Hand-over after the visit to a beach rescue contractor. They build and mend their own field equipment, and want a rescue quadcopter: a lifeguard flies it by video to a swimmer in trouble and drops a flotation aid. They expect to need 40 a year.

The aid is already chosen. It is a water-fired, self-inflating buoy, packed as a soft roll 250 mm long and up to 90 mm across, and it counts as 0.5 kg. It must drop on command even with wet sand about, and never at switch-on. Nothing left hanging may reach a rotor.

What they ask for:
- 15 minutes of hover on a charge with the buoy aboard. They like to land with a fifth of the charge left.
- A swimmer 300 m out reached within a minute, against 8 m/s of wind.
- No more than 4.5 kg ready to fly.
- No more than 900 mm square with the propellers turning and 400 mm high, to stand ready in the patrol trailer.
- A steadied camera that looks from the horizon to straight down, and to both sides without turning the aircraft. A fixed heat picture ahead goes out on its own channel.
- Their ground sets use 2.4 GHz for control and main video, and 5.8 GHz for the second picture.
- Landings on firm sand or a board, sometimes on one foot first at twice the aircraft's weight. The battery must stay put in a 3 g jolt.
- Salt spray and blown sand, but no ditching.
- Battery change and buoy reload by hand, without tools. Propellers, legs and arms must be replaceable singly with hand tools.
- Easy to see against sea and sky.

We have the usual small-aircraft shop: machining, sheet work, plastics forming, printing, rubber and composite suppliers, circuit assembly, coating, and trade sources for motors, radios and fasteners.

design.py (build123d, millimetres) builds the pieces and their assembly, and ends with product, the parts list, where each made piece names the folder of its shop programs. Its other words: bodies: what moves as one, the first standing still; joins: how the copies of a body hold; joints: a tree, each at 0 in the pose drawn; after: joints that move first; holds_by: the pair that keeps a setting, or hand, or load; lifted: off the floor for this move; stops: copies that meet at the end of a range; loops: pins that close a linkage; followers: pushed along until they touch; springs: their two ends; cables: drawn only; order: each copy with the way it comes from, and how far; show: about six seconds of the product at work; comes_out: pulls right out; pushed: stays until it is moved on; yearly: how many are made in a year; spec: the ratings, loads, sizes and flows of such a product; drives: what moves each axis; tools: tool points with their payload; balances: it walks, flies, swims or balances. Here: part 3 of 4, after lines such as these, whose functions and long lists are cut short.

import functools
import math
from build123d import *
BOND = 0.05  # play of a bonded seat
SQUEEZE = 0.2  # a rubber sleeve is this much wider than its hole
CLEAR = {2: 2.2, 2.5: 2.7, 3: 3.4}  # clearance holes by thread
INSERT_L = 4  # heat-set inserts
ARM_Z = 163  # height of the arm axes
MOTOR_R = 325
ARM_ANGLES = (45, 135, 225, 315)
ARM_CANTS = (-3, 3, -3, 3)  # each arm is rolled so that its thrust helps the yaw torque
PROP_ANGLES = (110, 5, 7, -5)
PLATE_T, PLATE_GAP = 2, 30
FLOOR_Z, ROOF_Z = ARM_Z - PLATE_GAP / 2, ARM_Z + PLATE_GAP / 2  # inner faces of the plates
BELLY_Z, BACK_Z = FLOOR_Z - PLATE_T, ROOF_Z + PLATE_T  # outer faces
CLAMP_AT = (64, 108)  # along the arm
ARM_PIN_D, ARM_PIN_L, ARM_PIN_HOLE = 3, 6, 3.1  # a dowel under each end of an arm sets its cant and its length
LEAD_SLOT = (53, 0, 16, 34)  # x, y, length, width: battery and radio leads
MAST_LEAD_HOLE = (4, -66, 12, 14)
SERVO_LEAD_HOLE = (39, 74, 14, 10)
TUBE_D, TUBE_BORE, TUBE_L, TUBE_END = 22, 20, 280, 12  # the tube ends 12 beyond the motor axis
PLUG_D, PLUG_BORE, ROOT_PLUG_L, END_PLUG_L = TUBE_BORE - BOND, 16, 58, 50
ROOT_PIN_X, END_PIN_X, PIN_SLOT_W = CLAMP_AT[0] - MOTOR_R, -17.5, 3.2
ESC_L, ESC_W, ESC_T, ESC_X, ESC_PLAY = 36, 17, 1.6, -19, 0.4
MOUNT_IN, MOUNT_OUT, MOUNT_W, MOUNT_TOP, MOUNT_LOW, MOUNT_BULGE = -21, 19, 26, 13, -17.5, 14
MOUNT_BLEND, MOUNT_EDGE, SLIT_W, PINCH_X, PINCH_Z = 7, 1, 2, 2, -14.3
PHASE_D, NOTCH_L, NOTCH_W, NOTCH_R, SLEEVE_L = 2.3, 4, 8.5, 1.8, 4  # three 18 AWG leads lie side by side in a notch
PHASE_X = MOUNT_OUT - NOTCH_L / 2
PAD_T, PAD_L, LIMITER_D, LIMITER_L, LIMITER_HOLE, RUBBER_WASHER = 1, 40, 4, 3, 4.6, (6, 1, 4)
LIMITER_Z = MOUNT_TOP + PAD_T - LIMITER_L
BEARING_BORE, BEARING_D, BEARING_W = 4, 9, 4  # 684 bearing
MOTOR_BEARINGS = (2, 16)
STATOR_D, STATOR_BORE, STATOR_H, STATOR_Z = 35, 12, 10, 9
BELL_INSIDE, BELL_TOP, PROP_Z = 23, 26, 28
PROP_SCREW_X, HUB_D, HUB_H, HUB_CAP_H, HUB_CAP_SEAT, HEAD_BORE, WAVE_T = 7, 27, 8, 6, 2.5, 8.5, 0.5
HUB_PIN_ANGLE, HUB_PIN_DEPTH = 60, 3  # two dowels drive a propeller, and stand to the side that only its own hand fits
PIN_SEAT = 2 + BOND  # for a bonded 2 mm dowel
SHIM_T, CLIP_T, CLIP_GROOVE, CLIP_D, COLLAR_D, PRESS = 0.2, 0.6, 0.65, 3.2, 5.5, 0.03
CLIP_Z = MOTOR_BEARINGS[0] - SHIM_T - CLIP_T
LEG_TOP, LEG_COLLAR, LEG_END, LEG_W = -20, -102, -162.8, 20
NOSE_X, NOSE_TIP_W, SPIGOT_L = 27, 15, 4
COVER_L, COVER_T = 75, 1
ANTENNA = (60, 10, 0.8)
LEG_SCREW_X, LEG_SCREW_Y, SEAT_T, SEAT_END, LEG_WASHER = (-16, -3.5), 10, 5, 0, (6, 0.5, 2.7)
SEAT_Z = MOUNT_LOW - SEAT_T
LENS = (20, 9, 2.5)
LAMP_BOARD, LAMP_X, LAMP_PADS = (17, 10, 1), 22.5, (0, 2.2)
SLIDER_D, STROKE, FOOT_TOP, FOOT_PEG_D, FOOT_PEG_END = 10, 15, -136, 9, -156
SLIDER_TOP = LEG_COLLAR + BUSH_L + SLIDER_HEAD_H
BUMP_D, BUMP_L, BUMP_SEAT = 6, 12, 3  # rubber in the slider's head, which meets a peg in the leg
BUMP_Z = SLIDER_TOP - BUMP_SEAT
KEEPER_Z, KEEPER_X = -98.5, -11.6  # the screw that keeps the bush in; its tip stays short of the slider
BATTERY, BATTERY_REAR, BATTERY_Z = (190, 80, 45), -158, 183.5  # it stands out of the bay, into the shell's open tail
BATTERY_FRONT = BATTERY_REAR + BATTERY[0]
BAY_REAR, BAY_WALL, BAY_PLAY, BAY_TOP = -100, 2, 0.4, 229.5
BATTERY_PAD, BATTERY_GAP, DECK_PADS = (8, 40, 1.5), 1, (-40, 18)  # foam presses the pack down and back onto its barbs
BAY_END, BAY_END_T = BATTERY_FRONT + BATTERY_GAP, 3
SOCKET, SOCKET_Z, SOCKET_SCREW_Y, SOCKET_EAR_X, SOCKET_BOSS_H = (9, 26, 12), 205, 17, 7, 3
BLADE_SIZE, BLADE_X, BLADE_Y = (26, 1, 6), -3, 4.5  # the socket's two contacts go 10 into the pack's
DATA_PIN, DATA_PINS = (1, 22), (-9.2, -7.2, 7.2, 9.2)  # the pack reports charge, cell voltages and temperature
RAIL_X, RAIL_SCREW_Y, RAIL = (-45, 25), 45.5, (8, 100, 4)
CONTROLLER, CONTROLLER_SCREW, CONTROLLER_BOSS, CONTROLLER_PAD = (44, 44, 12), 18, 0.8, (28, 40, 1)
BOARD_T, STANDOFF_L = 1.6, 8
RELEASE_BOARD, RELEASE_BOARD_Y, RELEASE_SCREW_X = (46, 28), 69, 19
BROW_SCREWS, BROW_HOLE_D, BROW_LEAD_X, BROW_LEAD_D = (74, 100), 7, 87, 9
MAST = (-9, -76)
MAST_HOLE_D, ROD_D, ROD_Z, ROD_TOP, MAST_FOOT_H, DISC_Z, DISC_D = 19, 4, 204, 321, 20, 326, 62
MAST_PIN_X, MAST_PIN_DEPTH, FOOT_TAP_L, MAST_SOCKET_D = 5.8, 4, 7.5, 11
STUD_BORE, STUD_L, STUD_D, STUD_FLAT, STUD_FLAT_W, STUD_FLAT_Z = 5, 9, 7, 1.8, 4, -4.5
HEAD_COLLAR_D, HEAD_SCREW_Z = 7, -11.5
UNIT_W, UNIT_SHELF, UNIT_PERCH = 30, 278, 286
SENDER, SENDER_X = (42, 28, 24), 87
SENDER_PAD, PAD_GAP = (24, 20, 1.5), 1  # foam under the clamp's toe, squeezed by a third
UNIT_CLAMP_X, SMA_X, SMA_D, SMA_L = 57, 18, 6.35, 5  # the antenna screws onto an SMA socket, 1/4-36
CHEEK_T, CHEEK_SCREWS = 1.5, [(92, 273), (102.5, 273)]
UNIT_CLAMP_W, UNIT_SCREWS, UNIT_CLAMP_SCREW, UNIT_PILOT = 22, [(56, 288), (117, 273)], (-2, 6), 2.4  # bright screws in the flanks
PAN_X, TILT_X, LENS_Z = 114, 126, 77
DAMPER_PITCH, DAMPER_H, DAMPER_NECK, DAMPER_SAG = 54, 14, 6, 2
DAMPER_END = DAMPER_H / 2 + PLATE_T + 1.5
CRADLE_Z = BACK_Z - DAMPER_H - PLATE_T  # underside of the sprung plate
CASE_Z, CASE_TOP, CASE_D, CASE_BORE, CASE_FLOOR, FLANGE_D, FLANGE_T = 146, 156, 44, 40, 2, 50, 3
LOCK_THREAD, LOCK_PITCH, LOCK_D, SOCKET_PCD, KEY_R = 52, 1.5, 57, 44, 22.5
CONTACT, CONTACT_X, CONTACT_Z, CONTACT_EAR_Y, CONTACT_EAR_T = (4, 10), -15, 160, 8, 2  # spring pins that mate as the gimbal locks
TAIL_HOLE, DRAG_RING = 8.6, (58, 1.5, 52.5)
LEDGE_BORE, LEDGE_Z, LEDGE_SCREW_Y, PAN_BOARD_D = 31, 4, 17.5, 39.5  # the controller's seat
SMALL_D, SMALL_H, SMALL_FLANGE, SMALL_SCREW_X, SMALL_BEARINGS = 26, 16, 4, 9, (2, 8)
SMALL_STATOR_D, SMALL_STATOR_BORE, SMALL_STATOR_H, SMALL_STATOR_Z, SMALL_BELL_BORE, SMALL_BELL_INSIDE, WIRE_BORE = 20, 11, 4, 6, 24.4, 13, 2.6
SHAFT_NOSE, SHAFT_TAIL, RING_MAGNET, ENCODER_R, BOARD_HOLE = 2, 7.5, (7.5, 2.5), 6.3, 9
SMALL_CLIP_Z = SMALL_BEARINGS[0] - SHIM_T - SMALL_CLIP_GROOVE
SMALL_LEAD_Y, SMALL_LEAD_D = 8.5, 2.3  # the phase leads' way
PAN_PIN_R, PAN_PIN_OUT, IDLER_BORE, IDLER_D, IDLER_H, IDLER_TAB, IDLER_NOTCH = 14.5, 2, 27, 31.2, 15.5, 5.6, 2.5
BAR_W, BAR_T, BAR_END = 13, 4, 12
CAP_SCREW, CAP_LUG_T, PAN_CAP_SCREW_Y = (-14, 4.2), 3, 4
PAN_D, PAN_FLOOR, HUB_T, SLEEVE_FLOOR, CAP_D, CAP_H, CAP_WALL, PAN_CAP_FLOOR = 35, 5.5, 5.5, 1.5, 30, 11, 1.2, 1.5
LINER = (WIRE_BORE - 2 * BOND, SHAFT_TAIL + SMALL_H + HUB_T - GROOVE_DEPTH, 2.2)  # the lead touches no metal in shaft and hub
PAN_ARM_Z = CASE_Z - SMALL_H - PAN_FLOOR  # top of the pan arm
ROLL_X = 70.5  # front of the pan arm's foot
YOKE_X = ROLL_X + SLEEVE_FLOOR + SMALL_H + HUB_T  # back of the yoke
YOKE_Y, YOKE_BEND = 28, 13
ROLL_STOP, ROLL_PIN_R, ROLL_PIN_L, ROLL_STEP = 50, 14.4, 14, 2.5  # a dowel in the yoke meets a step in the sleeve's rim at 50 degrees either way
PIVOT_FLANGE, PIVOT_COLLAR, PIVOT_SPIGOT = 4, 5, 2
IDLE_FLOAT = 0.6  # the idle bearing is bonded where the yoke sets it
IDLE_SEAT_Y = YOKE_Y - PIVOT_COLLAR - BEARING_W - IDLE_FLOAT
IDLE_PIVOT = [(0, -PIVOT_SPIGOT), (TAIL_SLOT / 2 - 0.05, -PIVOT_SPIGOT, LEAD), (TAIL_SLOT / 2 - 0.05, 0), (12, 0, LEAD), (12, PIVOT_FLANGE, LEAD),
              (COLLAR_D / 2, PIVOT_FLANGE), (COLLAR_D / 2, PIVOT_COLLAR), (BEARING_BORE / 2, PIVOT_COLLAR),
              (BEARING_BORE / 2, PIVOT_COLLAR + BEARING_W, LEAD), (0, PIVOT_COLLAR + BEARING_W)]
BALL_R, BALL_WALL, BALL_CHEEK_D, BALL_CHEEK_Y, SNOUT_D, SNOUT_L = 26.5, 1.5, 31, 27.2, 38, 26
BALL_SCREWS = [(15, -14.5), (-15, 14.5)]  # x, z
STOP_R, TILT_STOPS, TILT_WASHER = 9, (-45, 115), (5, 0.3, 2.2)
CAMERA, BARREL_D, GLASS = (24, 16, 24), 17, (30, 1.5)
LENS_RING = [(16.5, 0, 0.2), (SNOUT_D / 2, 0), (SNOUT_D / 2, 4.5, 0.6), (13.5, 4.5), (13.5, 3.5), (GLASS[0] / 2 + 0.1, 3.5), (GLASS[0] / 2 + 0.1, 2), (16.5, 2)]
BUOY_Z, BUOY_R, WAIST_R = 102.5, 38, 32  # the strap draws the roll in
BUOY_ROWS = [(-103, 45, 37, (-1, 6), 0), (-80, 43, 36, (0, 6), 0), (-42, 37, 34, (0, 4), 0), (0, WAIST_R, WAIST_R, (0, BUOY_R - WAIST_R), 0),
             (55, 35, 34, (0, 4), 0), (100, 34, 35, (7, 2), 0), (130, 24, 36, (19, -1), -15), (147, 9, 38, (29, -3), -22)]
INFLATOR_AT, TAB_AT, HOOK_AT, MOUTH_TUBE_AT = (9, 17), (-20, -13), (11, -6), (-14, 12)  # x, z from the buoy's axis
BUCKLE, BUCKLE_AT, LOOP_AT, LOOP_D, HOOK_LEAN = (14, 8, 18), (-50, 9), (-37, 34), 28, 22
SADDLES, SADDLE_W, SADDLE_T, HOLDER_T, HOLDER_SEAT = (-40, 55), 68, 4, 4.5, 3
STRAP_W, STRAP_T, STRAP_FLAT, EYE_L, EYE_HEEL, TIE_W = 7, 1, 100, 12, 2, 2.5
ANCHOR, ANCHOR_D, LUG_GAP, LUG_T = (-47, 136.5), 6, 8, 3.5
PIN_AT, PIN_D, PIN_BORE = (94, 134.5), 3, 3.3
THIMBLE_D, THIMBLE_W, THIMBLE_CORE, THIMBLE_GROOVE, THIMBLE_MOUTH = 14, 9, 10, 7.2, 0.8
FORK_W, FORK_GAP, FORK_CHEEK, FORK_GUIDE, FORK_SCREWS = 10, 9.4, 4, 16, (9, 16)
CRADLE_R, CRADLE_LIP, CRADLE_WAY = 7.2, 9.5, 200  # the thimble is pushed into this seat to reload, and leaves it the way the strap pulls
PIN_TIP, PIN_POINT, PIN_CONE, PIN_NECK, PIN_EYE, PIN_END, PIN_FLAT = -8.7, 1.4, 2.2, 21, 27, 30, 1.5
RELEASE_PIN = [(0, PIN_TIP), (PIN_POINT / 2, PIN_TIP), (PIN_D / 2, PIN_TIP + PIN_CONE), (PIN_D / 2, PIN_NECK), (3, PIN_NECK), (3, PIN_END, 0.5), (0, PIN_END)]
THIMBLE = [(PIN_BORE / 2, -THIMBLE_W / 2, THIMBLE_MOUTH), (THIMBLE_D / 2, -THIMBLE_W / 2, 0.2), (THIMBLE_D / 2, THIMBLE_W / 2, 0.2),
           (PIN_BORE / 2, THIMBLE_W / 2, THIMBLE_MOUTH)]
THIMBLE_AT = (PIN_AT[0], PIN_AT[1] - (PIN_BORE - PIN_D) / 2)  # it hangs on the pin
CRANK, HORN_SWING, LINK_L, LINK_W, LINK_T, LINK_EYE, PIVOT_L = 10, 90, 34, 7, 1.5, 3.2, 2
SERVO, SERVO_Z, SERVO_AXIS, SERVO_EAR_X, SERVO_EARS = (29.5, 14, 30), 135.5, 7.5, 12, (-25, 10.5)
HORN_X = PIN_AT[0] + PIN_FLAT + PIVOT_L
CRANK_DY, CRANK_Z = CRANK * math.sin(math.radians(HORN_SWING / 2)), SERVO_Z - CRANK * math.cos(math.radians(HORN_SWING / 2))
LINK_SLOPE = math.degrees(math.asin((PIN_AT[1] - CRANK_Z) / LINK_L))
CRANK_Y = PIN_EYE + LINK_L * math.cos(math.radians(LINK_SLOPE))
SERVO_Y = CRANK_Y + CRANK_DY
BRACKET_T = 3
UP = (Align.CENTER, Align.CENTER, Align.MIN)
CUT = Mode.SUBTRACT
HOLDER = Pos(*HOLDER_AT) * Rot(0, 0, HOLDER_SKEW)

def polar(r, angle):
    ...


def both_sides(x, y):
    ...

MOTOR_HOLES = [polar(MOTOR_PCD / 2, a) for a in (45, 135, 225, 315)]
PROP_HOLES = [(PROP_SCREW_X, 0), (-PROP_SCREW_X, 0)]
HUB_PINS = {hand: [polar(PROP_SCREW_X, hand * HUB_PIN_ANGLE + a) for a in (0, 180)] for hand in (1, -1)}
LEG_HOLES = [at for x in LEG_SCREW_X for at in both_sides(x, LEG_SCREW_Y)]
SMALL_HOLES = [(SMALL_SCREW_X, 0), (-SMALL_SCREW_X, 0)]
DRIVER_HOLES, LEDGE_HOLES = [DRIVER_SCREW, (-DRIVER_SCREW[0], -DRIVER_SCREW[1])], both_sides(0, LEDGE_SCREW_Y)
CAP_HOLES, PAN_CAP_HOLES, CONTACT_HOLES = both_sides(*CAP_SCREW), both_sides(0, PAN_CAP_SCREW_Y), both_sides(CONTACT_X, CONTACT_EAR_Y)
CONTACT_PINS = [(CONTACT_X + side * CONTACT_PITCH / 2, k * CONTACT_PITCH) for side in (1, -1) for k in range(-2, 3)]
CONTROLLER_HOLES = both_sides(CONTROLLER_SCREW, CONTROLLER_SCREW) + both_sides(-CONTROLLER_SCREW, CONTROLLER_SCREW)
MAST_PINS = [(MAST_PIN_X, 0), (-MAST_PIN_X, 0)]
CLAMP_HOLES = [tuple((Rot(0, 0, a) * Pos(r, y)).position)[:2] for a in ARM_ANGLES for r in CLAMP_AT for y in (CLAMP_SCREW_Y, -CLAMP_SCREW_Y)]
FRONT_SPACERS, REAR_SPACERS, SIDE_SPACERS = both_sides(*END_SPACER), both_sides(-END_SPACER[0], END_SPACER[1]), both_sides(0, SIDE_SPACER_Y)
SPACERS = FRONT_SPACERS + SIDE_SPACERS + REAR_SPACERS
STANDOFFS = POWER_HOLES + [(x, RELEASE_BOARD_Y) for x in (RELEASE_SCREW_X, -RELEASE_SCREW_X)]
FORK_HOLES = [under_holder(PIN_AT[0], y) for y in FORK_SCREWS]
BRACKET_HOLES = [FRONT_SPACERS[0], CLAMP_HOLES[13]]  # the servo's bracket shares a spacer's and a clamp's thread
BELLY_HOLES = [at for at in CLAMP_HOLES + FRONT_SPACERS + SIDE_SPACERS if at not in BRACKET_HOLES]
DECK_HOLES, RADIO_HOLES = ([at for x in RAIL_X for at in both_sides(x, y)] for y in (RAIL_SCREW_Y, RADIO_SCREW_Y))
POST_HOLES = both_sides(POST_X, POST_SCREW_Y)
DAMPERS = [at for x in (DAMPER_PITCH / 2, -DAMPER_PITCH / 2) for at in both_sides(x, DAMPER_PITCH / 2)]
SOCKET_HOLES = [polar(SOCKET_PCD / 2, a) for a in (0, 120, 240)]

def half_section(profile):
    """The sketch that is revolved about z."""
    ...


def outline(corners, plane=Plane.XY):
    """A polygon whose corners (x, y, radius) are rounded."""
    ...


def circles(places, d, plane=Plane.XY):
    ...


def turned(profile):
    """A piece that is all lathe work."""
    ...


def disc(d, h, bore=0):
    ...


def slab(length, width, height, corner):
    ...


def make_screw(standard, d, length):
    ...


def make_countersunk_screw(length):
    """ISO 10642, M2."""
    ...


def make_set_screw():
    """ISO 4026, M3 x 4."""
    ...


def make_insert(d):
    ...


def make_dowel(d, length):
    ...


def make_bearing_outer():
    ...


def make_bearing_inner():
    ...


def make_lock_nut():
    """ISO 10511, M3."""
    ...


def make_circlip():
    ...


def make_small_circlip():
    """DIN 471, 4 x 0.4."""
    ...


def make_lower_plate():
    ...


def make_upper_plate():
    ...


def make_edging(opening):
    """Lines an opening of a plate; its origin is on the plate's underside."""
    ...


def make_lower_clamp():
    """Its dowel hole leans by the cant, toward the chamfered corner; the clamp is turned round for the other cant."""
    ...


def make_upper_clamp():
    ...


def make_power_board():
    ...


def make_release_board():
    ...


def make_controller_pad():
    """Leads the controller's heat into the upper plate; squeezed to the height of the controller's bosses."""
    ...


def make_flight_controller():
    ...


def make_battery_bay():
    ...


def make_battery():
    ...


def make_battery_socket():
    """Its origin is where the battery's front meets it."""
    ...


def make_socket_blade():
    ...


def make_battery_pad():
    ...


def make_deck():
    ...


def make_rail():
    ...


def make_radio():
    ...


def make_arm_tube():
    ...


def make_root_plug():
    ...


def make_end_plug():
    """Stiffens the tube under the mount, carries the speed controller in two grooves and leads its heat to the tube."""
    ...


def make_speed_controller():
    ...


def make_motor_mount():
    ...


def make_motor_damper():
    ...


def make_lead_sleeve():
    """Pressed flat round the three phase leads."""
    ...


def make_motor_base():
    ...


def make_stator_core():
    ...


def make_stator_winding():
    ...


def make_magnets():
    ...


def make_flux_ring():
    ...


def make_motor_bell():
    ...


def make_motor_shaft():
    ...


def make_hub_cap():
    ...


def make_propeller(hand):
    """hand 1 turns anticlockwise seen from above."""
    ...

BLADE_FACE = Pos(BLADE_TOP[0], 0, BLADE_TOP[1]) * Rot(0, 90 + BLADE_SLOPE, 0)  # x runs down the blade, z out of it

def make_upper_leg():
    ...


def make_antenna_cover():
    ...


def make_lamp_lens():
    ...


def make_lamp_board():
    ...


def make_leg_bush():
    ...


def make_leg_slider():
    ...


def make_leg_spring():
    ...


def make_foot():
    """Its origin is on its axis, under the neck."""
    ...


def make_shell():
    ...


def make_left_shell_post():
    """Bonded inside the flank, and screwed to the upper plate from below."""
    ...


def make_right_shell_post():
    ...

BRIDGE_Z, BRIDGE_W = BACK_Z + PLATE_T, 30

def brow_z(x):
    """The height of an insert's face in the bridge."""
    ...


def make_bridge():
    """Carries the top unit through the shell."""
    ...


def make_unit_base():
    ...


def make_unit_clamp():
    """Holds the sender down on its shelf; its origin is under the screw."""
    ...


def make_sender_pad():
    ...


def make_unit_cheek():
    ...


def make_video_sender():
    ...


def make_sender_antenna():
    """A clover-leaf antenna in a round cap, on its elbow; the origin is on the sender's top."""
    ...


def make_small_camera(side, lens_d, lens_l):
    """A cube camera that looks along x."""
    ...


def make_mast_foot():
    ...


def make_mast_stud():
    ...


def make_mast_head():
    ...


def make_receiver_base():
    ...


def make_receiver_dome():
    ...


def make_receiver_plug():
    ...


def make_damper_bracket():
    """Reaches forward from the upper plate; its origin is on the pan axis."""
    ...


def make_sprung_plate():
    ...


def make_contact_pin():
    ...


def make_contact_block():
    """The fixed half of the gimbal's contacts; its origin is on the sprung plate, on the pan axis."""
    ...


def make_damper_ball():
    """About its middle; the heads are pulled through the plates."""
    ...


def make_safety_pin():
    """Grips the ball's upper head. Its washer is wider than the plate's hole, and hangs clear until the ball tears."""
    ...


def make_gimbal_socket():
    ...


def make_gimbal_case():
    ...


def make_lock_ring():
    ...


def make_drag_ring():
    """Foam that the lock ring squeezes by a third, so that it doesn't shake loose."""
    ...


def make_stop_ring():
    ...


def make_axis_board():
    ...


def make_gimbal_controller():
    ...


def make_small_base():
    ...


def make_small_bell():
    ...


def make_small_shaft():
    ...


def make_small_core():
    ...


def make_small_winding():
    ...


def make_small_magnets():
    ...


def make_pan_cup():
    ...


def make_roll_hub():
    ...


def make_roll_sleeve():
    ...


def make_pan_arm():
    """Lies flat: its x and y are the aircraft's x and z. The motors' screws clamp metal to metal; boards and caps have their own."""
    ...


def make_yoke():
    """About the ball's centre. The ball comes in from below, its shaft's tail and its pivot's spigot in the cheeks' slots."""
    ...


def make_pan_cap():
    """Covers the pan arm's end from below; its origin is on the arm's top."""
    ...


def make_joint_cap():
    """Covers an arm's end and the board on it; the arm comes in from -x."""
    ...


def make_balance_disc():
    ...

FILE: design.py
def make_idle_pivot():
    with BuildPart() as pivot:
        revolve(half_section(IDLE_PIVOT), Axis.Z)
        extrude(circles(SMALL_HOLES, 2), PIVOT_FLANGE, mode=CUT)
        extrude(circles([(0, STOP_R)], PIN_SEAT), PIVOT_FLANGE, mode=CUT)
    return pivot.part


def ball_body(wall):
    """The camera ball with its snout, less the wall."""
    with BuildPart() as body:
        side = math.sqrt(BALL_R**2 - (SNOUT_D / 2 + 1.5) ** 2)
        with BuildSketch(Plane.XZ):
            Circle(BALL_R - wall)
            Polygon((side - 6, 0), (side - 6, SNOUT_D / 2 + 2 - wall), (SNOUT_L - wall, SNOUT_D / 2 - wall), (SNOUT_L - wall, 0), align=None)
            split(bisect_by=Plane.XZ, keep=Keep.BOTTOM)
        revolve(axis=Axis.X)
    return body.part


def ball_half(side):
    """What both halves share; side is 1 on the left."""
    across = Plane(origin=(0, 0, 0), x_dir=(1, 0, 0), z_dir=(0, side, 0))
    posts = [(x, -side * z) for x, z in BALL_SCREWS]
    with BuildPart() as half:
        add(ball_body(0))
        extrude(circles([(0, 0)], BALL_CHEEK_D, across), BALL_CHEEK_Y)
        extrude(circles([(0, 0)], 32.6, Plane.YZ), SNOUT_L + 2)
        add(ball_body(BALL_WALL), mode=CUT)
        extrude(circles(posts, 7, across), 9.5)
        extrude(circles([(0, 0)], BARREL_D + 3, Plane.YZ), SNOUT_L + 2, mode=CUT)
        split(bisect_by=across, keep=Keep.TOP)
    return half.part, across, posts


def make_ball_right():
    shell, across, posts = ball_half(-1)
    floor = YOKE_Y - SMALL_H
    with BuildPart() as half:
        add(shell)
        extrude(circles([(0, 0)], SMALL_D + 4.4, across.offset(floor - 2)), 15)  # the tilt motor's well
        extrude(circles([(0, 0)], SMALL_D + 1.6, across.offset(floor)), 20, mode=CUT)
        with BuildSketch(across.offset(floor - 2)):  # pads under the camera
            with Locations((0, 9), (0, -9)):
                Rectangle(16, 5)
        extrude(amount=CAMERA[1] / 2 - floor + 2)
        extrude(circles(SMALL_HOLES, 2.4, across), floor, mode=CUT)
        extrude(circles([(0, 0)], BEARING_BORE + 0.3, across), floor, mode=CUT)
        extrude(circles(posts, 2.4, across), 20, mode=CUT)
        extrude(circles(posts, 4.6, across.offset(4)), 25, mode=CUT)
    return half.part


def make_ball_left():
    shell, across, posts = ball_half(1)
    seat = IDLE_SEAT_Y
    with BuildPart() as half:
        add(shell)
        extrude(circles([(0, 0)], SMALL_D + 3, across.offset(seat)), 5)
        extrude(circles([(0, 0)], 13, across.offset(CAMERA[1] / 2)), seat - CAMERA[1] / 2)  # bears on the camera
        extrude(circles([(0, 0)], 7.6, across), BALL_CHEEK_Y, mode=CUT)
        extrude(circles([(0, 0)], BEARING_D + BOND, across.offset(seat)), 10, mode=CUT)
        extrude(circles([(0, 0)], 25.4, across.offset(YOKE_Y - PIVOT_FLANGE - IDLE_FLOAT - 0.2)), 10, mode=CUT)
        with BuildSketch(across.offset(YOKE_Y - 7)):  # the stop pin's track
            with BuildLine(mode=Mode.PRIVATE) as track:
                CenterArc((0, 0), STOP_R, -90 - TILT_STOPS[1], TILT_STOPS[1] - TILT_STOPS[0])
            SlotArc(track.line.edge(), 3)
        extrude(amount=3, mode=CUT)
        extrude(circles(posts, 1.8, across), 7, mode=CUT)
    return half.part


def make_camera():
    with BuildPart() as camera:
        Box(*CAMERA)
        fillet(camera.edges().filter_by(Axis.Y), 3)
        with Locations(Rot(0, 90, 0)):
            Cylinder(CAMERA[1] / 2 - 0.5, 18, align=UP)
            with Locations((0, 0, 17)):
                Cylinder(BARREL_D / 2, SNOUT_L - 16, align=UP)
    return camera.part


def make_lens_ring():
    return turned(LENS_RING)


# ---------------------------------------------------------------- buoy, holder and release
def buoy_body(rows, less=0):
    with BuildPart() as body:
        for y, half_w, half_h, middle, lean in rows:
            with BuildSketch(Plane.XZ.offset(-y)):
                with Locations(middle):
                    Ellipse(half_w - less + 0.01, half_h - less, rotation=lean)
        loft()
    return body.part


HARNESS_ROWS, BUOY_MOUTH, BUOY_HOLLOW = BUOY_ROWS[:2], BUOY_ROWS[0][0], 160
HOOK, HOOK_TOP = Pos(HOOK_AT[0], BUOY_MOUTH - 2, HOOK_AT[1]) * Rot(90, 0, HOOK_LEAN), 5


def make_bladder():
    """Rolled round its inflator."""
    with BuildPart() as bladder:
        add(buoy_body(BUOY_ROWS))
        add(buoy_body(HARNESS_ROWS, 4), mode=CUT)
        extrude(circles([(0, 6)], 56, Plane.XZ.offset(-BUOY_MOUTH)), -BUOY_HOLLOW, mode=CUT)
    return bladder.part


def make_harness():
    """Folded webbing that closes the roll's mouth."""
    with BuildPart() as harness:
        add(buoy_body(HARNESS_ROWS, 4))
        mouth = Plane.XZ.offset(-BUOY_MOUTH)
        with BuildSketch(mouth):
            Rectangle(100, 100)
            with Locations((24, 4), (-24, 14), (-3, -18)):
                SlotOverall(26, 11, rotation=70, mode=CUT)
        extrude(amount=-4, mode=CUT)
        extrude(circles([INFLATOR_AT], 25, mouth), -30, mode=CUT)
        extrude(circles([MOUTH_TUBE_AT], 11.1, mouth), -30, mode=CUT)
        extrude(circles([TAB_AT], 18, mouth), -4, mode=CUT)
        extrude(circles([TAB_AT], 7, mouth), -30, mode=CUT)
    return harness.part


def make_hook_ring():
    """Sewn to the harness; the snap hook hangs in it."""
    with BuildPart() as ring:
        with Locations(Pos(0, HOOK_TOP, -1.25) * Rot(0, 90, 0)):
            Torus(4, 0.75)
    return ring.part


def make_buckle():
    with BuildPart() as buckle:
        with Locations((BUCKLE_AT[0], BUOY_MOUTH + 8, BUCKLE_AT[1])):
            Box(*BUCKLE)
        fillet(buckle.edges(), 1)
        add(buoy_body(BUOY_ROWS), mode=CUT)
    return buckle.part


def make_grab_loop():
    with BuildPart() as loop:
        with BuildSketch(Plane.XZ.offset(-BUOY_MOUTH - 3)):
            with Locations(LOOP_AT):
                Ellipse(LOOP_D / 2, LOOP_D / 3, rotation=60)
                Ellipse(LOOP_D / 2 - 1.5, LOOP_D / 3 - 1.5, rotation=60, mode=CUT)
        extrude(amount=-10)
        add(buoy_body(BUOY_ROWS), mode=CUT)
    return loop.part


INFLATOR_L, BOBBIN_CAP_L = 52, 26


def make_inflator():
    """Along z: the bobbin cap screws on at 0, the cylinder in at the far end (3/8-24 UNF)."""
    with BuildPart() as inflator:
        revolve(half_section([(0, -10), (9, -10), (9, 0), (12.45, 0), (12.45, 26), (9, 32), (9, INFLATOR_L), (4.76, INFLATOR_L), (4.76, INFLATOR_L - 9),
                              (0, INFLATOR_L - 9)]), Axis.Z)
    return inflator.part


def make_bobbin_cap():
    with BuildPart() as cap:
        revolve(half_section([(0, -BOBBIN_CAP_L + 6), (11, -BOBBIN_CAP_L + 6, 2), (11, 0), (9, 0), (9, -10.5), (0, -10.5)]), Axis.Z)
        with Locations((0, 0, -BOBBIN_CAP_L + 6)):
            with PolarLocations(6, 5):
                Cylinder(1.2, 10, align=UP, mode=CUT)  # water gets in here
    return cap.part


def make_gas_cylinder():
    with BuildPart() as cylinder:
        revolve(outline([(0, -8.5), (4.76, -8.5), (4.76, 3), (11, 16, 14), (11, 80, 10), (0, 80)], Plane.XZ), Axis.Z)
    return cylinder.part


def make_mouth_tube():
    return turned([(0, 0), (5.5, 0, 1), (5.5, 90), (4, 90), (4, 10), (0, 10)])


def make_pull_tab():
    with BuildPart() as tab:
        revolve(outline([(0, 0), (5, 0), (8.5, 9, 5), (7, 14, 2), (2.5, 14), (2.5, 9), (0, 9)], Plane.XZ), Axis.Z)
    return tab.part


def make_snap_hook():
    with BuildPart() as hook:
        with BuildLine() as path:
            FilletPolyline((-5, HOOK_TOP), (5, HOOK_TOP), (8, -30), (-8, -30), radius=4.6, close=True)
        with BuildSketch(Plane(path.line @ 0, z_dir=path.line % 0)):
            Circle(2)
        sweep()
    return hook.part


def in_holder(places):
    return [tuple((HOLDER.inverse() * Pos(*at)).position)[:2] for at in places]


def make_buoy_holder():
    """Two saddles and the strap's anchor; its origin is on the plate's underside."""
    low, axis = ANCHOR[1] - BELLY_Z, BUOY_Z - BELLY_Z
    lug = LUG_GAP / 2 + LUG_T
    with BuildPart() as holder:
        plan = [(10, SADDLES[0], 0), (10, SADDLES[1], 0), (-30, SADDLES[1], 0), (-30, lug, 8), (ANCHOR[0] - 5, lug, 0), (ANCHOR[0] - 5, -lug, 0),
                (-30, -lug, 8), (-30, SADDLES[0], 0)]
        extrude(outline(plan), HOLDER_T, dir=(0, 0, -1))
        for y in SADDLES:
            with BuildSketch(Plane.XZ.offset(-y)):
                Polygon((-SADDLE_W / 2, 0), (SADDLE_W / 2, 0), (SADDLE_W / 2 + 3, -24), (-SADDLE_W / 2 - 3, -24), align=None)
                with Locations((0, axis)):
                    Ellipse(BUOY_R + 1, BUOY_R, mode=CUT)
            extrude(amount=SADDLE_T / 2, both=True)
        for side in (1, -1):  # the anchor's lugs run on as ribs
            extrude(outline([(ANCHOR[0] - 5, 0), (-10, 0), (-10, -HOLDER_T), (ANCHOR[0] + 4, low - 5, 3), (ANCHOR[0] - 5, low - 5, 3)],
                            Plane.XZ.offset(side * (LUG_GAP + LUG_T) / 2)), LUG_T / 2, both=True)
        extrude(circles([(ANCHOR[0], low)], CLEAR[3], Plane.XZ), lug, both=True, mode=CUT)
        extrude(circles(in_holder(REAR_SPACERS), CLEAR[3]), -HOLDER_T, mode=CUT)
        extrude(circles(in_holder(REAR_SPACERS), 6.5, Plane.XY.offset(-HOLDER_SEAT)), -HOLDER_T, mode=CUT)
        extrude(circles(in_holder(CLAMP_HOLES), 7), -2, mode=CUT)  # room for the clamps' screw heads
    return holder.part


def tangent(a, b):
    """The heading of the straight between two wheels (centre, radius); a radius is negative where the strap turns clockwise."""
    gap = b[0] - a[0]
    return math.degrees(math.atan2(gap.Y, gap.X) - math.asin((b[1] - a[1]) / gap.length))


WAIST = Vector(0, BUOY_Z + BUOY_R - WAIST_R)
STRAND = STRAP_T / 2 + 0.05  # each strand's middle from the middle of the pair
STRAP_WAY = tangent((WAIST, WAIST_R + 2 * STRAND), (Vector(THIMBLE_AT), 0))

EYE_AT = Vector(THIMBLE_AT) - Vector(polar(EYE_L, STRAP_WAY))


def make_strap():
    """Lies on edge: its x and y are the holder's x and z. Both strands pass under the buoy."""
    heel = Vector(polar(STRAND + EYE_HEEL, STRAP_WAY + 90))
    wheels = [(Vector(ANCHOR), (ANCHOR_D + STRAP_T) / 2), (WAIST, WAIST_R + 3 * STRAND), (EYE_AT - heel, -EYE_HEEL),
              (Vector(THIMBLE_AT), (THIMBLE_CORE + STRAP_T) / 2), (EYE_AT + heel, -EYE_HEEL), (WAIST, -WAIST_R - STRAND)]
    headings = [tangent(a, b) for a, b in zip(wheels, [*wheels[1:], wheels[0]])]
    with BuildPart() as strap:
        with BuildSketch():
            for side, mode in ((STRAP_T / 2, Mode.ADD), (-STRAP_T / 2, CUT)):
                with BuildLine():
                    arcs = []
                    for (centre, r), come, go in zip(wheels, [headings[-1], *headings], headings):
                        turn = (go - come) % 360 if r > 0 else -((come - go) % 360)
                        arcs.append(ThreePointArc(*[centre + Vector(polar(r + side, come + turn * t - 90)) for t in (0, 0.5, 1)]))
                    for a, b in zip(arcs, [*arcs[1:], arcs[0]]):
                        Line(a @ 1, b @ 0)
                make_face(mode=mode)
        extrude(amount=STRAP_W / 2, both=True)
    return strap.part


def make_eye_tie():
    """Closes the strap behind the thimble; the strap runs along its z."""
    with BuildPart() as tie:
        with BuildSketch():
            RectangleRounded(STRAP_W + 2, 2 * STRAP_T + 1.8, 1)
            with Locations((0, STRAP_T + 2)):
                Rectangle(4, 3)
            Rectangle(STRAP_W, 2 * STRAP_T - 0.2, mode=CUT)
        extrude(amount=TIE_W)
    return tie.part


def make_thimble():
    with BuildPart() as thimble:
        revolve(half_section(THIMBLE), Axis.Z)
        with BuildSketch():
            Circle(THIMBLE_D)
            Circle(THIMBLE_CORE / 2, mode=CUT)
        extrude(amount=THIMBLE_GROOVE / 2, both=True, mode=CUT)
    return thimble.part


def make_release_fork():
    """Its origin is on the pin's axis, which runs along y."""
    top, low = BELLY_Z - PIN_AT[1], -FORK_W / 2
    near, far = FORK_GAP / 2 + FORK_GUIDE, -FORK_GAP / 2 - FORK_CHEEK
    with BuildPart() as fork:
        extrude(outline([(far, top), (far, low, 1), (near, low, 1), (near, top)], Plane.YZ), FORK_W / 2, both=True)
        extrude(outline([(0, 0), (CRADLE_LIP, 0, 1), (CRADLE_LIP, top), (0, top)], Plane.XZ), -far, both=True)
        with BuildSketch(Plane.XZ):
            SlotCenterPoint(polar(FORK_W, CRADLE_WAY), (0, 0), 2 * CRADLE_R)
        extrude(amount=FORK_GAP / 2, both=True, mode=CUT)
        extrude(circles([(0, 0)], PIN_BORE, Plane.XZ), 30, both=True, mode=CUT)
        extrude(circles([(0, y) for y in FORK_SCREWS], 3.5, Plane.XY.offset(top)), -INSERT_L - 2, mode=CUT)
    return fork.part


def make_release_pin():
    with BuildPart() as pin:
        revolve(half_section(RELEASE_PIN), Axis.Z)
        with Locations((PIN_FLAT, 0, PIN_NECK)):
            Box(5, 10, 20, align=(Align.MIN, Align.CENTER, Align.MIN), mode=CUT)
        extrude(circles([(0, PIN_EYE)], 2, Plane.YZ), 5, both=True, mode=CUT)
    return pin.part


def make_release_link():
    with BuildPart() as link:
        with BuildSketch():
            with Locations((LINK_L / 2, 0)):
                SlotCenterToCenter(LINK_L, LINK_W)
            with Locations((0, 0), (LINK_L, 0)):
                Circle(LINK_EYE / 2, mode=CUT)
        extrude(amount=LINK_T)
    return link.part


def make_servo():
    """Its output points along -x to the origin, which is on the horn's face; the case runs toward -y."""
    length, thick, deep = SERVO
    with BuildPart() as servo:
        with Locations((6, SERVO_AXIS - length / 2, 0)):
            Box(deep, length, thick, align=(Align.MIN, Align.CENTER, Align.CENTER))
        fillet(servo.edges().filter_by(Axis.X), 2)
        extrude(circles([(0, 0)], 11, Plane.YZ.offset(4)), 2)
        with BuildSketch(Plane.YZ.offset(SERVO_EAR_X)):
            with Locations((sum(SERVO_EARS) / 2, 0)):
                RectangleRounded(SERVO_EARS[1] - SERVO_EARS[0] + 5, thick - 4, 2)
            with Locations(*[(y, 0) for y in SERVO_EARS]):
                Circle(1.2, mode=CUT)
        extrude(amount=-1.5)
        extrude(circles([(0, 0)], 5.05, Plane.YZ.offset(4)), 5, mode=CUT)
    return servo.part


def make_servo_horn():
    """With the output shaft; the crank points along -z."""
    with BuildPart() as horn:
        with BuildSketch(Plane.YZ):
            Circle(4.2)
            with Locations((0, -CRANK / 2)):
                SlotCenterToCenter(CRANK, 5.6, rotation=90)
            with Locations((0, -CRANK)):
                Circle(1, mode=CUT)
        extrude(amount=3.5)
        extrude(circles([(0, 0)], 5, Plane.YZ), 9)
    return horn.part


def make_servo_bracket():
    """In the holder's frame, on the plate's underside."""
    ear_x, low = HORN_X + SERVO_EAR_X, SERVO_Z - BELLY_Z
    ears = [SERVO_Y + y for y in SERVO_EARS]
    with BuildPart() as bracket:
        (x0, y0), (x1, y1) = screws = in_holder(BRACKET_HOLES)
        extrude(outline([(x0 - 5, y0 + 5, 4), (x0 + 6, y0 + 5, 4), (ear_x + 12, ears[1] + 5, 8), (ear_x + 12, ears[0] - 12, 8), (x1 + 5, y1 - 4.5, 4),
                         (x1 - 4.5, y1 - 4.5, 4), (x0 - 5, ears[1], 0)]), BRACKET_T, dir=(0, 0, -1))
        with Locations(*[(ear_x, y, 0) for y in ears]):
            Box(9, 5.4, 4 - low, align=(Align.MIN, Align.CENTER, Align.MAX))
        extrude(circles(screws, CLEAR[3]), -BRACKET_T, mode=CUT)
        extrude(circles([(y, low) for y in ears], 1.8, Plane.YZ.offset(ear_x)), 7, mode=CUT)
        extrude(circles(in_holder(BELLY_HOLES), 7), -2, mode=CUT)  # room for screw heads
    return bracket.part


# ---------------------------------------------------------------- places
FLIP, ALONG_X, ALONG_Y, ON_EDGE = Rot(180, 0, 0), Rot(0, 90, 0), Rot(-90, 0, 0), Rot(90, 0, 0)
WORLD = Location()
ARMS = [Rot(0, 0, a) * Pos(MOTOR_R, 0, ARM_Z) * Rot(cant, 0, 0) for a, cant in zip(ARM_ANGLES, ARM_CANTS)]  # front left, rear left, rear right, front right
TUBES = [arm * Pos(TUBE_END - TUBE_L, 0, 0) * ALONG_X for arm in ARMS]
MOTORS = [arm * Pos(0, 0, MOUNT_TOP + PAD_T) for arm in ARMS]
ROTORS = [motor * Rot(0, 0, angle) for motor, angle in zip(MOTORS, PROP_ANGLES)]
LAMPS = [arm * Pos(NOSE_X + 1 - LENS[2], 0, 0) * ALONG_X for arm in ARMS]
KEEPERS = [arm * Pos(KEEPER_X, 0, KEEPER_Z) * Rot(0, -90, 0) for arm in ARMS]
CLAMPS = [Rot(0, 0, a) * Pos(r, 0, ARM_Z) * Rot(0, 0, 90) for a in ARM_ANGLES for r in CLAMP_AT]
LOWER_CLAMPS = [c * Rot(0, 0, 0 if ARM_CANTS[i // 2] > 0 else 180) for i, c in enumerate(CLAMPS)]
HANDS = (-1, 1, -1, 1)  # 1 turns anticlockwise seen from above
BOARD_Z, RAIL_Z, SENDER_TOP = FLOOR_Z + STANDOFF_L, BAY_TOP + PLATE_T, UNIT_SHELF + SENDER[2]
RADIO_AT = Pos(sum(RAIL_X) / 2, 0, RAIL_Z + RAIL[2])
CONTROLLER_Z = ROOF_Z - CONTROLLER_BOSS - CONTROLLER[2]
PLUG_AT = Pos(5.5, MAST[1], 257) * Rot(0, 32, 0)
PAN, BALL = Pos(PAN_X, 0, 0), Pos(TILT_X, 0, LENS_Z)
ROLL_SEAT = Plane((ROLL_X, 0, LENS_Z), (0, 0, -1), (-1, 0, 0)).location
TILT_SEAT = Plane((TILT_X, -YOKE_Y, LENS_Z), (1, 0, 0), (0, -1, 0)).location
IDLE_SEAT = Plane((TILT_X, YOKE_Y, LENS_Z), (1, 0, 0), (0, 1, 0)).location
CAP_SEATS = [ROLL_SEAT, TILT_SEAT, IDLE_SEAT]
HUB_SEAT = Plane((YOKE_X, 0, LENS_Z), (0, 1, 0), (-1, 0, 0)).location
PAN_BOARD = PAN * Pos(0, 0, CASE_Z + LEDGE_Z)
SMALL = [PAN * Pos(0, 0, CASE_Z) * FLIP, ROLL_SEAT * Pos(0, 0, -SLEEVE_FLOOR) * FLIP, TILT_SEAT * FLIP]  # pan, roll, tilt
SMALL_ROTORS = [SMALL[0], SMALL[1] * Rot(0, 0, 90), SMALL[2]]
BEARINGS = [*[m * Pos(0, 0, z) for m in MOTORS for z in MOTOR_BEARINGS], *[m * Pos(0, 0, z) for m in SMALL for z in SMALL_BEARINGS],
            IDLE_SEAT * FLIP * Pos(0, 0, PIVOT_COLLAR)]
BALLS = [PAN * Pos(x, y, BACK_Z - DAMPER_H / 2) for x, y in DAMPERS]
BUOY = HOLDER * Pos(0, 0, BUOY_Z)
INFLATOR = BUOY * Pos(INFLATOR_AT[0], BUOY_MOUTH + 17, INFLATOR_AT[1]) * ALONG_Y
PIN = HOLDER * Pos(PIN_AT[0], 0, PIN_AT[1])
ANCHOR_AT = HOLDER * Pos(ANCHOR[0], 0, ANCHOR[1]) * ALONG_Y
SERVO_AT = HOLDER * Pos(HORN_X, SERVO_Y, SERVO_Z)
CRANK_PIN = HOLDER * Pos(HORN_X, CRANK_Y, CRANK_Z)

if __name__ == "__main__":
    button = functools.partial(make_screw, "ISO7380")
    cap_screw = functools.partial(make_screw, "ISO4762")
    pan_screw = functools.partial(make_screw, "ISO7045", 2)
    tapping = functools.partial(make_screw, "TAPPING", 2.2)
    sunk_screw = make_countersunk_screw
    insert, small_insert = make_insert(3), make_insert(2.5)
    shim = disc(COLLAR_D, SHIM_T, BEARING_BORE + 0.1)
    lens = make_lamp_lens()

    def at(places, piece):
        return [place * piece for place in places]

    def pattern(points, z, turn=WORLD, frame=WORLD):
        return [frame * Pos(x, y, z) * turn for x, y in points]

    def flank_screws(side):
        places = [(x, UNIT_W, z) for x, z in UNIT_SCREWS] + [(UNIT_CLAMP_X + UNIT_CLAMP_SCREW[0], UNIT_CLAMP_W, SENDER_TOP + UNIT_CLAMP_SCREW[1])]
        return [Pos(x, side * width / 2, z) * Rot(-90 * side, 0, 0) for x, width, z in places]

    assembly = Compound(children=[
        Pos(0, 0, BELLY_Z) * make_lower_plate(),  # Lower plate-1
        Pos(0, 0, ROOF_Z) * make_upper_plate(),  # Upper plate-1
        Pos(0, 0, ROOF_Z) * make_edging(LEAD_SLOT),  # Main edging-1
        Pos(0, 0, ROOF_Z) * make_edging(MAST_LEAD_HOLE),  # Mast edging-1
        Pos(0, 0, BELLY_Z) * make_edging(SERVO_LEAD_HOLE),  # Servo edging-1
        *at([c * ON_EDGE * Pos(0, -PLATE_GAP / 2) for c in LOWER_CLAMPS], make_lower_clamp()),  # Lower clamp
        *at([c * ALONG_Y * Pos(0, -PLATE_GAP / 2) for c in CLAMPS], make_upper_clamp()),  # Upper clamp
        *at(pattern(BELLY_HOLES, BELLY_Z, FLIP), button(3, 8)),  # Belly screw
        *at(pattern(CLAMP_HOLES, BACK_Z), button(3, 25)),  # Clamp screw
        *at(pattern(SPACERS, FLOOR_Z), disc(6, PLATE_GAP, 3)),  # Spacer
        *at(pattern(STANDOFFS, FLOOR_Z), disc(6, STANDOFF_L, 3)),  # Standoff
        *at(pattern(STANDOFFS, BELLY_Z, FLIP), button(3, 6)),  # Standoff screw
        Pos(0, 0, BOARD_Z) * make_power_board(),  # Power board-1
        Pos(0, RELEASE_BOARD_Y, BOARD_Z) * make_release_board(),  # Release board-1
        *at(pattern(STANDOFFS, BOARD_Z + BOARD_T), button(3, 5)),  # Board screw
        Pos(0, 0, ROOF_Z - CONTROLLER_PAD[2]) * make_controller_pad(),  # Controller pad-1
        Pos(0, 0, CONTROLLER_Z) * make_flight_controller(),  # Flight controller-1
        *at(pattern(CONTROLLER_HOLES, BACK_Z), button(3, 6)),  # Controller screw
        Pos(0, 0, BACK_Z) * make_battery_bay(),  # Battery bay-1
        *at(pattern(SIDE_SPACERS, BATTERY_Z) + pattern(REAR_SPACERS, BATTERY_Z - 2), button(3, 10)),  # Bay screw
        Pos(BATTERY_REAR, 0, BATTERY_Z) * make_battery(),  # Battery-1
        Pos(BATTERY_FRONT, 0, SOCKET_Z) * make_battery_socket(),  # Battery socket-1
        *at(pattern(both_sides(BATTERY_FRONT + BLADE_X, BLADE_Y), SOCKET_Z), make_socket_blade()),  # Socket blade
        *at(pattern([(BATTERY_FRONT - 12, y) for y in DATA_PINS], SOCKET_Z, ALONG_X), disc(*DATA_PIN)),  # Socket pin
        *at([Pos(BAY_END, 0, BATTERY_Z + 8) * Rot(0, -90, 0), *[Pos(x, 0, BAY_TOP) * FLIP for x in DECK_PADS]], make_battery_pad()),  # Battery pad
        *at(pattern(both_sides(BATTERY_FRONT + SOCKET_EAR_X + 1.5, SOCKET_SCREW_Y), SOCKET_Z, ALONG_X), tapping(6.5)),  # Socket screw
        *at(pattern(DECK_HOLES, BAY_TOP), insert),  # Deck insert
        Pos(0, 0, BAY_TOP) * make_deck(),  # Deck-1
        *at([Pos(x, 0, RAIL_Z) for x in RAIL_X], make_rail()),  # Rail
        *at(pattern(DECK_HOLES, RAIL_Z + RAIL[2]), button(3, 10)),  # Deck screw
        RADIO_AT * make_radio(),  # Radio link-1
        *at(pattern(RADIO_HOLES, RAIL_Z + RAIL[2] + 2), button(3, 6)),  # Radio screw

        *at(TUBES, make_arm_tube()),  # Arm tube
        *at(TUBES, make_root_plug()),  # Root plug
        *at([arm * Pos(TUBE_END, 0, 0) * Rot(0, -90, 0) for arm in ARMS], make_end_plug()),  # End plug
        *at([arm * Pos(x, 0, -PLUG_BORE / 2) * FLIP for arm in ARMS for x in (ROOT_PIN_X, END_PIN_X)], make_dowel(ARM_PIN_D, ARM_PIN_L)),  # Arm pin
        *at([arm * Pos(ESC_X, 0, 0) for arm in ARMS], make_speed_controller()),  # Speed controller
        *at(ARMS, make_motor_mount()),  # Motor mount
        *at([arm * Pos(PINCH_X, -MOUNT_W / 2, PINCH_Z) * ON_EDGE for arm in ARMS], button(3, 25)),  # Pinch screw
        *at([arm * Pos(PHASE_X, 0, MOUNT_TOP + PAD_T - SLEEVE_L) for arm in ARMS], make_lead_sleeve()),  # Lead sleeve
        *at([arm * Pos(0, 0, MOUNT_TOP) for arm in ARMS], make_motor_damper()),  # Motor damper
        *at([p for arm in ARMS for p in pattern(MOTOR_HOLES, LIMITER_Z, frame=arm)], disc(LIMITER_D, LIMITER_L, 3.1)),  # Limiter ring
        *at([p for arm in ARMS for p in pattern(MOTOR_HOLES, LIMITER_Z, frame=arm)], disc(*RUBBER_WASHER)),  # Rubber washer
        *at([p for arm in ARMS for p in pattern(MOTOR_HOLES, LIMITER_Z, FLIP, arm)], button(3, 8)),  # Motor screw
        *at(MOTORS, make_motor_base()),  # Motor base
        *at([m * Pos(0, 0, STATOR_Z) for m in MOTORS], make_stator_core()),  # Stator core
        *at([m * Pos(0, 0, STATOR_Z) for m in MOTORS], make_stator_winding()),  # Stator winding
        *at(BEARINGS, make_bearing_outer()),  # Bearing outer
        *at(BEARINGS, make_bearing_inner()),  # Bearing inner
        *at(ROTORS, make_motor_bell()),  # Motor bell
        *at(ROTORS, make_flux_ring()),  # Flux ring
        *at([r * Pos(0, 0, STATOR_Z) for r in ROTORS], make_magnets()),  # Magnets
        *at(ROTORS, make_motor_shaft()),  # Motor shaft
        *at([m * Pos(0, 0, MOTOR_BEARINGS[0] - SHIM_T) for m in MOTORS + SMALL], shim),  # Shim
        *at([m * Pos(0, 0, CLIP_Z) for m in MOTORS], make_circlip()),  # Circlip
        *at([p for r, hand in zip(ROTORS, HANDS) for p in pattern(HUB_PINS[hand], PROP_Z - HUB_PIN_DEPTH, frame=r)], make_dowel(2, 6)),  # Hub pin
        *at([r * Pos(0, 0, PROP_Z) for r in ROTORS[0::2]], make_propeller(-1)),  # Clockwise propeller
        *at([r * Pos(0, 0, PROP_Z) for r in ROTORS[1::2]], make_propeller(1)),  # Anticlockwise propeller
        *at([r * Pos(0, 0, PROP_Z + HUB_H) for r in ROTORS], make_hub_cap()),  # Hub cap
        *at([p for r in ROTORS for p in pattern(PROP_HOLES, PROP_Z + HUB_H + HUB_CAP_SEAT, frame=r)], disc(7, WAVE_T, 3.2)),  # Wave washer
        *at([p for r in ROTORS for p in pattern(PROP_HOLES, PROP_Z + HUB_H + HUB_CAP_SEAT + WAVE_T, frame=r)], cap_screw(3, 16)),  # Propeller screw

        *at(ARMS, make_upper_leg()),  # Upper leg
        *at([p for arm in ARMS for p in pattern(LEG_HOLES, SEAT_Z, FLIP, arm)], disc(*LEG_WASHER)),  # Leg washer
        *at([p for arm in ARMS for p in pattern(LEG_HOLES, SEAT_Z - LEG_WASHER[1], FLIP, arm)], cap_screw(2.5, 12)),  # Leg screw
        *at([arm * Pos(LAMP_X - LAMP_BOARD[2], 0, 0) * ALONG_X for arm in ARMS], make_lamp_board()),  # Lamp board
        *at([LAMPS[0], LAMPS[3]], lens),  # Front lens
        *at([LAMPS[1], LAMPS[2]], lens),  # Rear lens
        *at([arm * BLADE_FACE * Pos(COVER_L / 2, 0, -COVER_T - 2) for arm in ARMS], slab(*ANTENNA, 1)),  # Link antenna
        *at([arm * BLADE_FACE * Pos(COVER_L / 2 + 0.1, 0, -COVER_T) for arm in ARMS], make_antenna_cover()),  # Antenna cover
        *at([arm * Pos(0, 0, LEG_COLLAR) for arm in ARMS], make_leg_bush()),  # Leg bush
        *at([arm * Pos(0, 0, SLIDER_TOP) for arm in ARMS], make_leg_spring()),  # Leg spring
        *at(ARMS, make_leg_slider()),  # Leg slider
        *at([arm * Pos(0, 0, BUMP_Z) for arm in ARMS], disc(BUMP_D, BUMP_L)),  # Bump stop
        *at([arm * Pos(0, 0, FOOT_TOP) for arm in ARMS], make_foot()),  # Foot
        *at(KEEPERS, small_insert),  # Keeper insert
        *at(KEEPERS, cap_screw(2.5, 6)),  # Keeper screw

        make_shell(),  # Shell-1
        make_left_shell_post(),  # Left shell post-1
        make_right_shell_post(),  # Right shell post-1
        *at(pattern(POST_HOLES, BACK_Z, FLIP), insert),  # Post insert
        *at(pattern(POST_HOLES, ROOF_Z, FLIP), button(3, 6)),  # Post screw
        make_bridge(),  # Bridge-1
        *at(pattern(FRONT_SPACERS, BRIDGE_Z + 4), button(3, 20)),  # Bridge screw
        *at([Pos(x, 0, brow_z(x)) for x in BROW_SCREWS], insert),  # Bridge insert
        make_unit_base(),  # Unit base-1
        *at([Pos(x, 0, brow_z(x) + 8) for x in BROW_SCREWS], button(3, 12)),  # Brow screw
        Pos(SENDER_X, 0, UNIT_SHELF) * make_video_sender(),  # Video sender-1
        Pos(UNIT_CLAMP_X, 0, SENDER_TOP) * insert,  # Unit insert-1
        Pos(UNIT_CLAMP_X, 0, SENDER_TOP) * make_unit_clamp(),  # Unit clamp-1
        Pos(UNIT_CLAMP_X + 22, 0, SENDER_TOP + PAD_GAP - SENDER_PAD[2]) * make_sender_pad(),  # Sender pad-1
        Pos(UNIT_CLAMP_X, 0, SENDER_TOP + 6) * button(3, 10),  # Unit clamp screw-1
        Pos(SENDER_X + SMA_X, 0, SENDER_TOP) * make_sender_antenna(),  # Sender antenna-1
        *at([Pos(0, y, 0) * ON_EDGE for y in (UNIT_W / 2 + CHEEK_T, -UNIT_W / 2)], make_unit_cheek()),  # Unit cheek
        *at([Pos(x, side * (UNIT_W / 2 + CHEEK_T), z) * Rot(-90 * side, 0, 0) for side in (1, -1) for x, z in CHEEK_SCREWS], tapping(6.5)),  # Cheek screw
        *at([p for side in (1, -1) for p in flank_screws(side)], make_screw("TAPPING", 2.9, 6.5)),  # Unit screw
        Pos(124, 0, UNIT_PERCH) * make_small_camera(15, 12, 4),  # Thermal camera-1
        Pos(*MAST, BACK_Z) * make_mast_foot(),  # Mast foot-1
        Pos(*MAST, ROOF_Z) * FLIP * button(3, 8),  # Mast screw-1
        *at(pattern(MAST_PINS, BACK_Z + MAST_PIN_DEPTH, FLIP, Pos(*MAST)), make_dowel(2, 6)),  # Mast pin
        Pos(*MAST, BACK_Z + MAST_FOOT_H + STUD_FLAT_Z) * Pos(-STUD_FLAT - 4, 0) * Rot(0, -90, 0) * make_set_screw(),  # Mast set screw-1
        Pos(*MAST, BACK_Z + MAST_FOOT_H) * make_mast_stud(),  # Mast stud-1
        Pos(*MAST, ROD_Z) * disc(ROD_D, ROD_TOP - ROD_Z),  # Mast rod-1
        Pos(*MAST, DISC_Z) * make_mast_head(),  # Mast head-1
        Pos(*MAST, DISC_Z + HEAD_SCREW_Z) * Pos(ROD_D / 2 + 3, 0) * ALONG_X * pan_screw(3),  # Mast head screw-1
        Pos(*MAST, DISC_Z) * make_receiver_base(),  # Receiver base-1
        Pos(*MAST, DISC_Z + 7) * make_receiver_dome(),  # Receiver dome-1
        PLUG_AT * make_receiver_plug(),  # Receiver plug-1

        PAN * Pos(0, 0, BACK_Z) * make_damper_bracket(),  # Damper bracket-1
        *at(BALLS, make_damper_ball()),  # Damper ball
        *at([BALLS[0], BALLS[3]], make_safety_pin()),  # Safety pin
        *at([b * Pos(0, 0, -DAMPER_END - DAMPER_SAG - 1) for b in (BALLS[0], BALLS[3])], disc(9, 1, 2.5)),  # Safety washer
        PAN * Pos(0, 0, CRADLE_Z) * make_sprung_plate(),  # Sprung plate-1
        PAN * Pos(0, 0, CRADLE_Z + PLATE_T) * make_contact_block(),  # Contact block-1
        *at(pattern(CONTACT_PINS, CONTACT_Z, frame=PAN), make_contact_pin()),  # Contact pin
        *at(pattern(CONTACT_HOLES, CRADLE_Z + PLATE_T + CONTACT_EAR_T, frame=PAN), pan_screw(4)),  # Contact screw
        PAN * Pos(0, 0, CASE_TOP) * make_gimbal_socket(),  # Gimbal socket-1
        *at(pattern(SOCKET_HOLES, CRADLE_Z + PLATE_T, frame=PAN), button(2.5, 8)),  # Gimbal socket screw
        PAN * Pos(0, KEY_R, CASE_TOP - 1.6) * make_dowel(2, 6),  # Key pin-1
        PAN * Pos(0, 0, CASE_TOP - FLANGE_T) * make_lock_ring(),  # Lock ring-1
        PAN * Pos(0, 0, CRADLE_Z - DRAG_RING[1]) * make_drag_ring(),  # Drag ring-1
        PAN * Pos(0, 0, CASE_Z) * make_gimbal_case(),  # Gimbal case-1
        PAN * Pos(-PAN_PIN_R, 0, CASE_Z - PAN_PIN_OUT) * make_dowel(2, 4),  # Case pin-1
        PAN_BOARD * make_gimbal_controller(),  # Gimbal controller-1
        *at(pattern(SMALL_HOLES, CASE_Z + CASE_FLOOR, frame=PAN), sunk_screw(6)),  # Case screw
        *at(SMALL, make_small_base()),  # Gimbal motor base
        *at([m * Pos(0, SMALL_LEAD_Y, -CASE_FLOOR) for m in SMALL], disc(SMALL_LEAD_D + SQUEEZE, CASE_FLOOR + SMALL_FLANGE, 1.8)),  # Phase sleeve
        *at([m * Pos(0, 0, SMALL_STATOR_Z) for m in SMALL], make_small_core()),  # Gimbal stator core
        *at([m * Pos(0, 0, SMALL_STATOR_Z) for m in SMALL], make_small_winding()),  # Gimbal stator winding
        *at(SMALL_ROTORS, make_small_bell()),  # Gimbal motor bell
        *at([r * Pos(0, 0, SMALL_STATOR_Z - 0.5) for r in SMALL_ROTORS], make_small_magnets()),  # Gimbal magnets
        *at(SMALL_ROTORS, make_small_shaft()),  # Gimbal motor shaft
        *at([r * Pos(0, 0, -SHAFT_TAIL) for r in SMALL_ROTORS], disc(*LINER)),  # Shaft liner
        *at([r * Pos(0, 0, SMALL_CLIP_Z) for r in SMALL_ROTORS], make_small_circlip()),  # Gimbal circlip
        *at([r * Pos(0, 0, -SHAFT_TAIL) for r in SMALL_ROTORS], disc(*RING_MAGNET, BEARING_BORE + BOND)),  # Encoder magnet
        PAN * Pos(0, 0, PAN_ARM_Z) * make_pan_cup(),  # Pan cup-1
        PAN * Pos(-PAN_PIN_R, 0, PAN_ARM_Z + PAN_FLOOR + PAN_PIN_OUT) * FLIP * make_dowel(2, 6),  # Cup pin-1

        PAN * Pos(0, 0, PAN_ARM_Z + PAN_FLOOR) * make_stop_ring(),  # Stop ring-1
        ON_EDGE * make_pan_arm(),  # Pan arm-1
        PAN * Pos(0, 0, PAN_ARM_Z) * make_pan_cap(),  # Pan cap-1
        *at(pattern(SMALL_HOLES, PAN_ARM_Z - BAR_T, FLIP, PAN), sunk_screw(12)),  # Pan screw
        *at(pattern(PAN_CAP_HOLES, PAN_ARM_Z - BAR_T - PAN_CAP_FLOOR, FLIP, PAN), pan_screw(4)),  # Pan cap screw
        ROLL_SEAT * FLIP * make_roll_sleeve(),  # Roll sleeve-1
        *at([p for seat in CAP_SEATS for p in pattern(SMALL_HOLES, BAR_T, frame=seat)], sunk_screw(8)),  # Base screw
        *at([seat * Pos(0, 0, BAR_T) for seat in CAP_SEATS[:2]], make_axis_board()),  # Axis board
        IDLE_SEAT * Pos(0, 0, BAR_T) * make_balance_disc(),  # Balance disc-1
        *at([p for s in CAP_SEATS for p in pattern(DRIVER_HOLES, BAR_T + 1, frame=s)] + pattern(LEDGE_HOLES, 1, frame=PAN_BOARD), pan_screw(4)),  # Driver screw
        *at(CAP_SEATS, make_joint_cap()),  # Joint cap
        *at([p for seat in CAP_SEATS for p in pattern(CAP_HOLES, BAR_T + CAP_LUG_T, frame=seat)], pan_screw(6)),  # Cap screw
        HUB_SEAT * make_roll_hub(),  # Roll hub-1
        BALL * make_yoke(),  # Yoke-1
        HUB_SEAT * Pos(ROLL_PIN_R, 0, -BAR_T) * make_dowel(2, ROLL_PIN_L),  # Roll stop pin-1
        *at(pattern(SMALL_HOLES, -BAR_T, FLIP, HUB_SEAT), sunk_screw(12)),  # Yoke screw
        IDLE_SEAT * FLIP * make_idle_pivot(),  # Idle pivot-1
        IDLE_SEAT * FLIP * Pos(0, STOP_R, 0) * make_dowel(2, 6),  # Stop pin-1
        BALL * make_ball_right(),  # Right ball half-1
        BALL * make_ball_left(),  # Left ball half-1
        *at(pattern(SMALL_HOLES, SMALL_H + 2, frame=SMALL[2]), disc(*TILT_WASHER)),  # Tilt washer
        *at(pattern(SMALL_HOLES, SMALL_H + 2 + TILT_WASHER[1], frame=SMALL[2]), pan_screw(5)),  # Tilt screw
        *at([BALL * Pos(x, -4, z) * ON_EDGE for x, z in BALL_SCREWS], tapping(9.5)),  # Ball screw
        BALL * make_camera(),  # Camera module-1
        BALL * Pos(SNOUT_L, 0, 0) * ALONG_X * make_lens_ring(),  # Lens ring-1
        BALL * Pos(SNOUT_L + 2, 0, 0) * ALONG_X * disc(*GLASS),  # Lens glass-1

        HOLDER * Pos(0, 0, BELLY_Z) * make_buoy_holder(),  # Buoy holder-1
        *at(pattern(REAR_SPACERS, BELLY_Z - HOLDER_SEAT, FLIP), button(3, 10)),  # Holder screw
        ANCHOR_AT * Pos(0, 0, -LUG_GAP / 2) * disc(ANCHOR_D, LUG_GAP, 3.2),  # Anchor sleeve-1
        ANCHOR_AT * Pos(0, 0, -LUG_GAP / 2 - LUG_T) * FLIP * button(3, 20),  # Anchor screw-1
        ANCHOR_AT * Pos(0, 0, LUG_GAP / 2 + LUG_T) * make_lock_nut(),  # Anchor nut-1
        HOLDER * ON_EDGE * make_strap(),  # Strap-1
        HOLDER * Pos(THIMBLE_AT[0], 0, THIMBLE_AT[1]) * ALONG_Y * make_thimble(),  # Thimble-1
        HOLDER * Pos(EYE_AT.X, 0, EYE_AT.Y) * Rot(0, -STRAP_WAY, 0) * Plane.YZ.offset(-TIE_W - 0.5).location * make_eye_tie(),  # Eye tie-1
        PIN * make_release_fork(),  # Release fork-1
        *at(pattern(FORK_HOLES, BELLY_Z), small_insert),  # Fork insert
        *at(pattern(FORK_HOLES, FLOOR_Z), button(2.5, 6)),  # Fork screw
        PIN * ALONG_Y * make_release_pin(),  # Release pin-1
        PIN * Pos(PIN_FLAT + (PIVOT_L - LINK_T) / 2, PIN_EYE, 0) * Plane.YZ.location * Rot(0, 0, -LINK_SLOPE) * make_release_link(),  # Release link-1
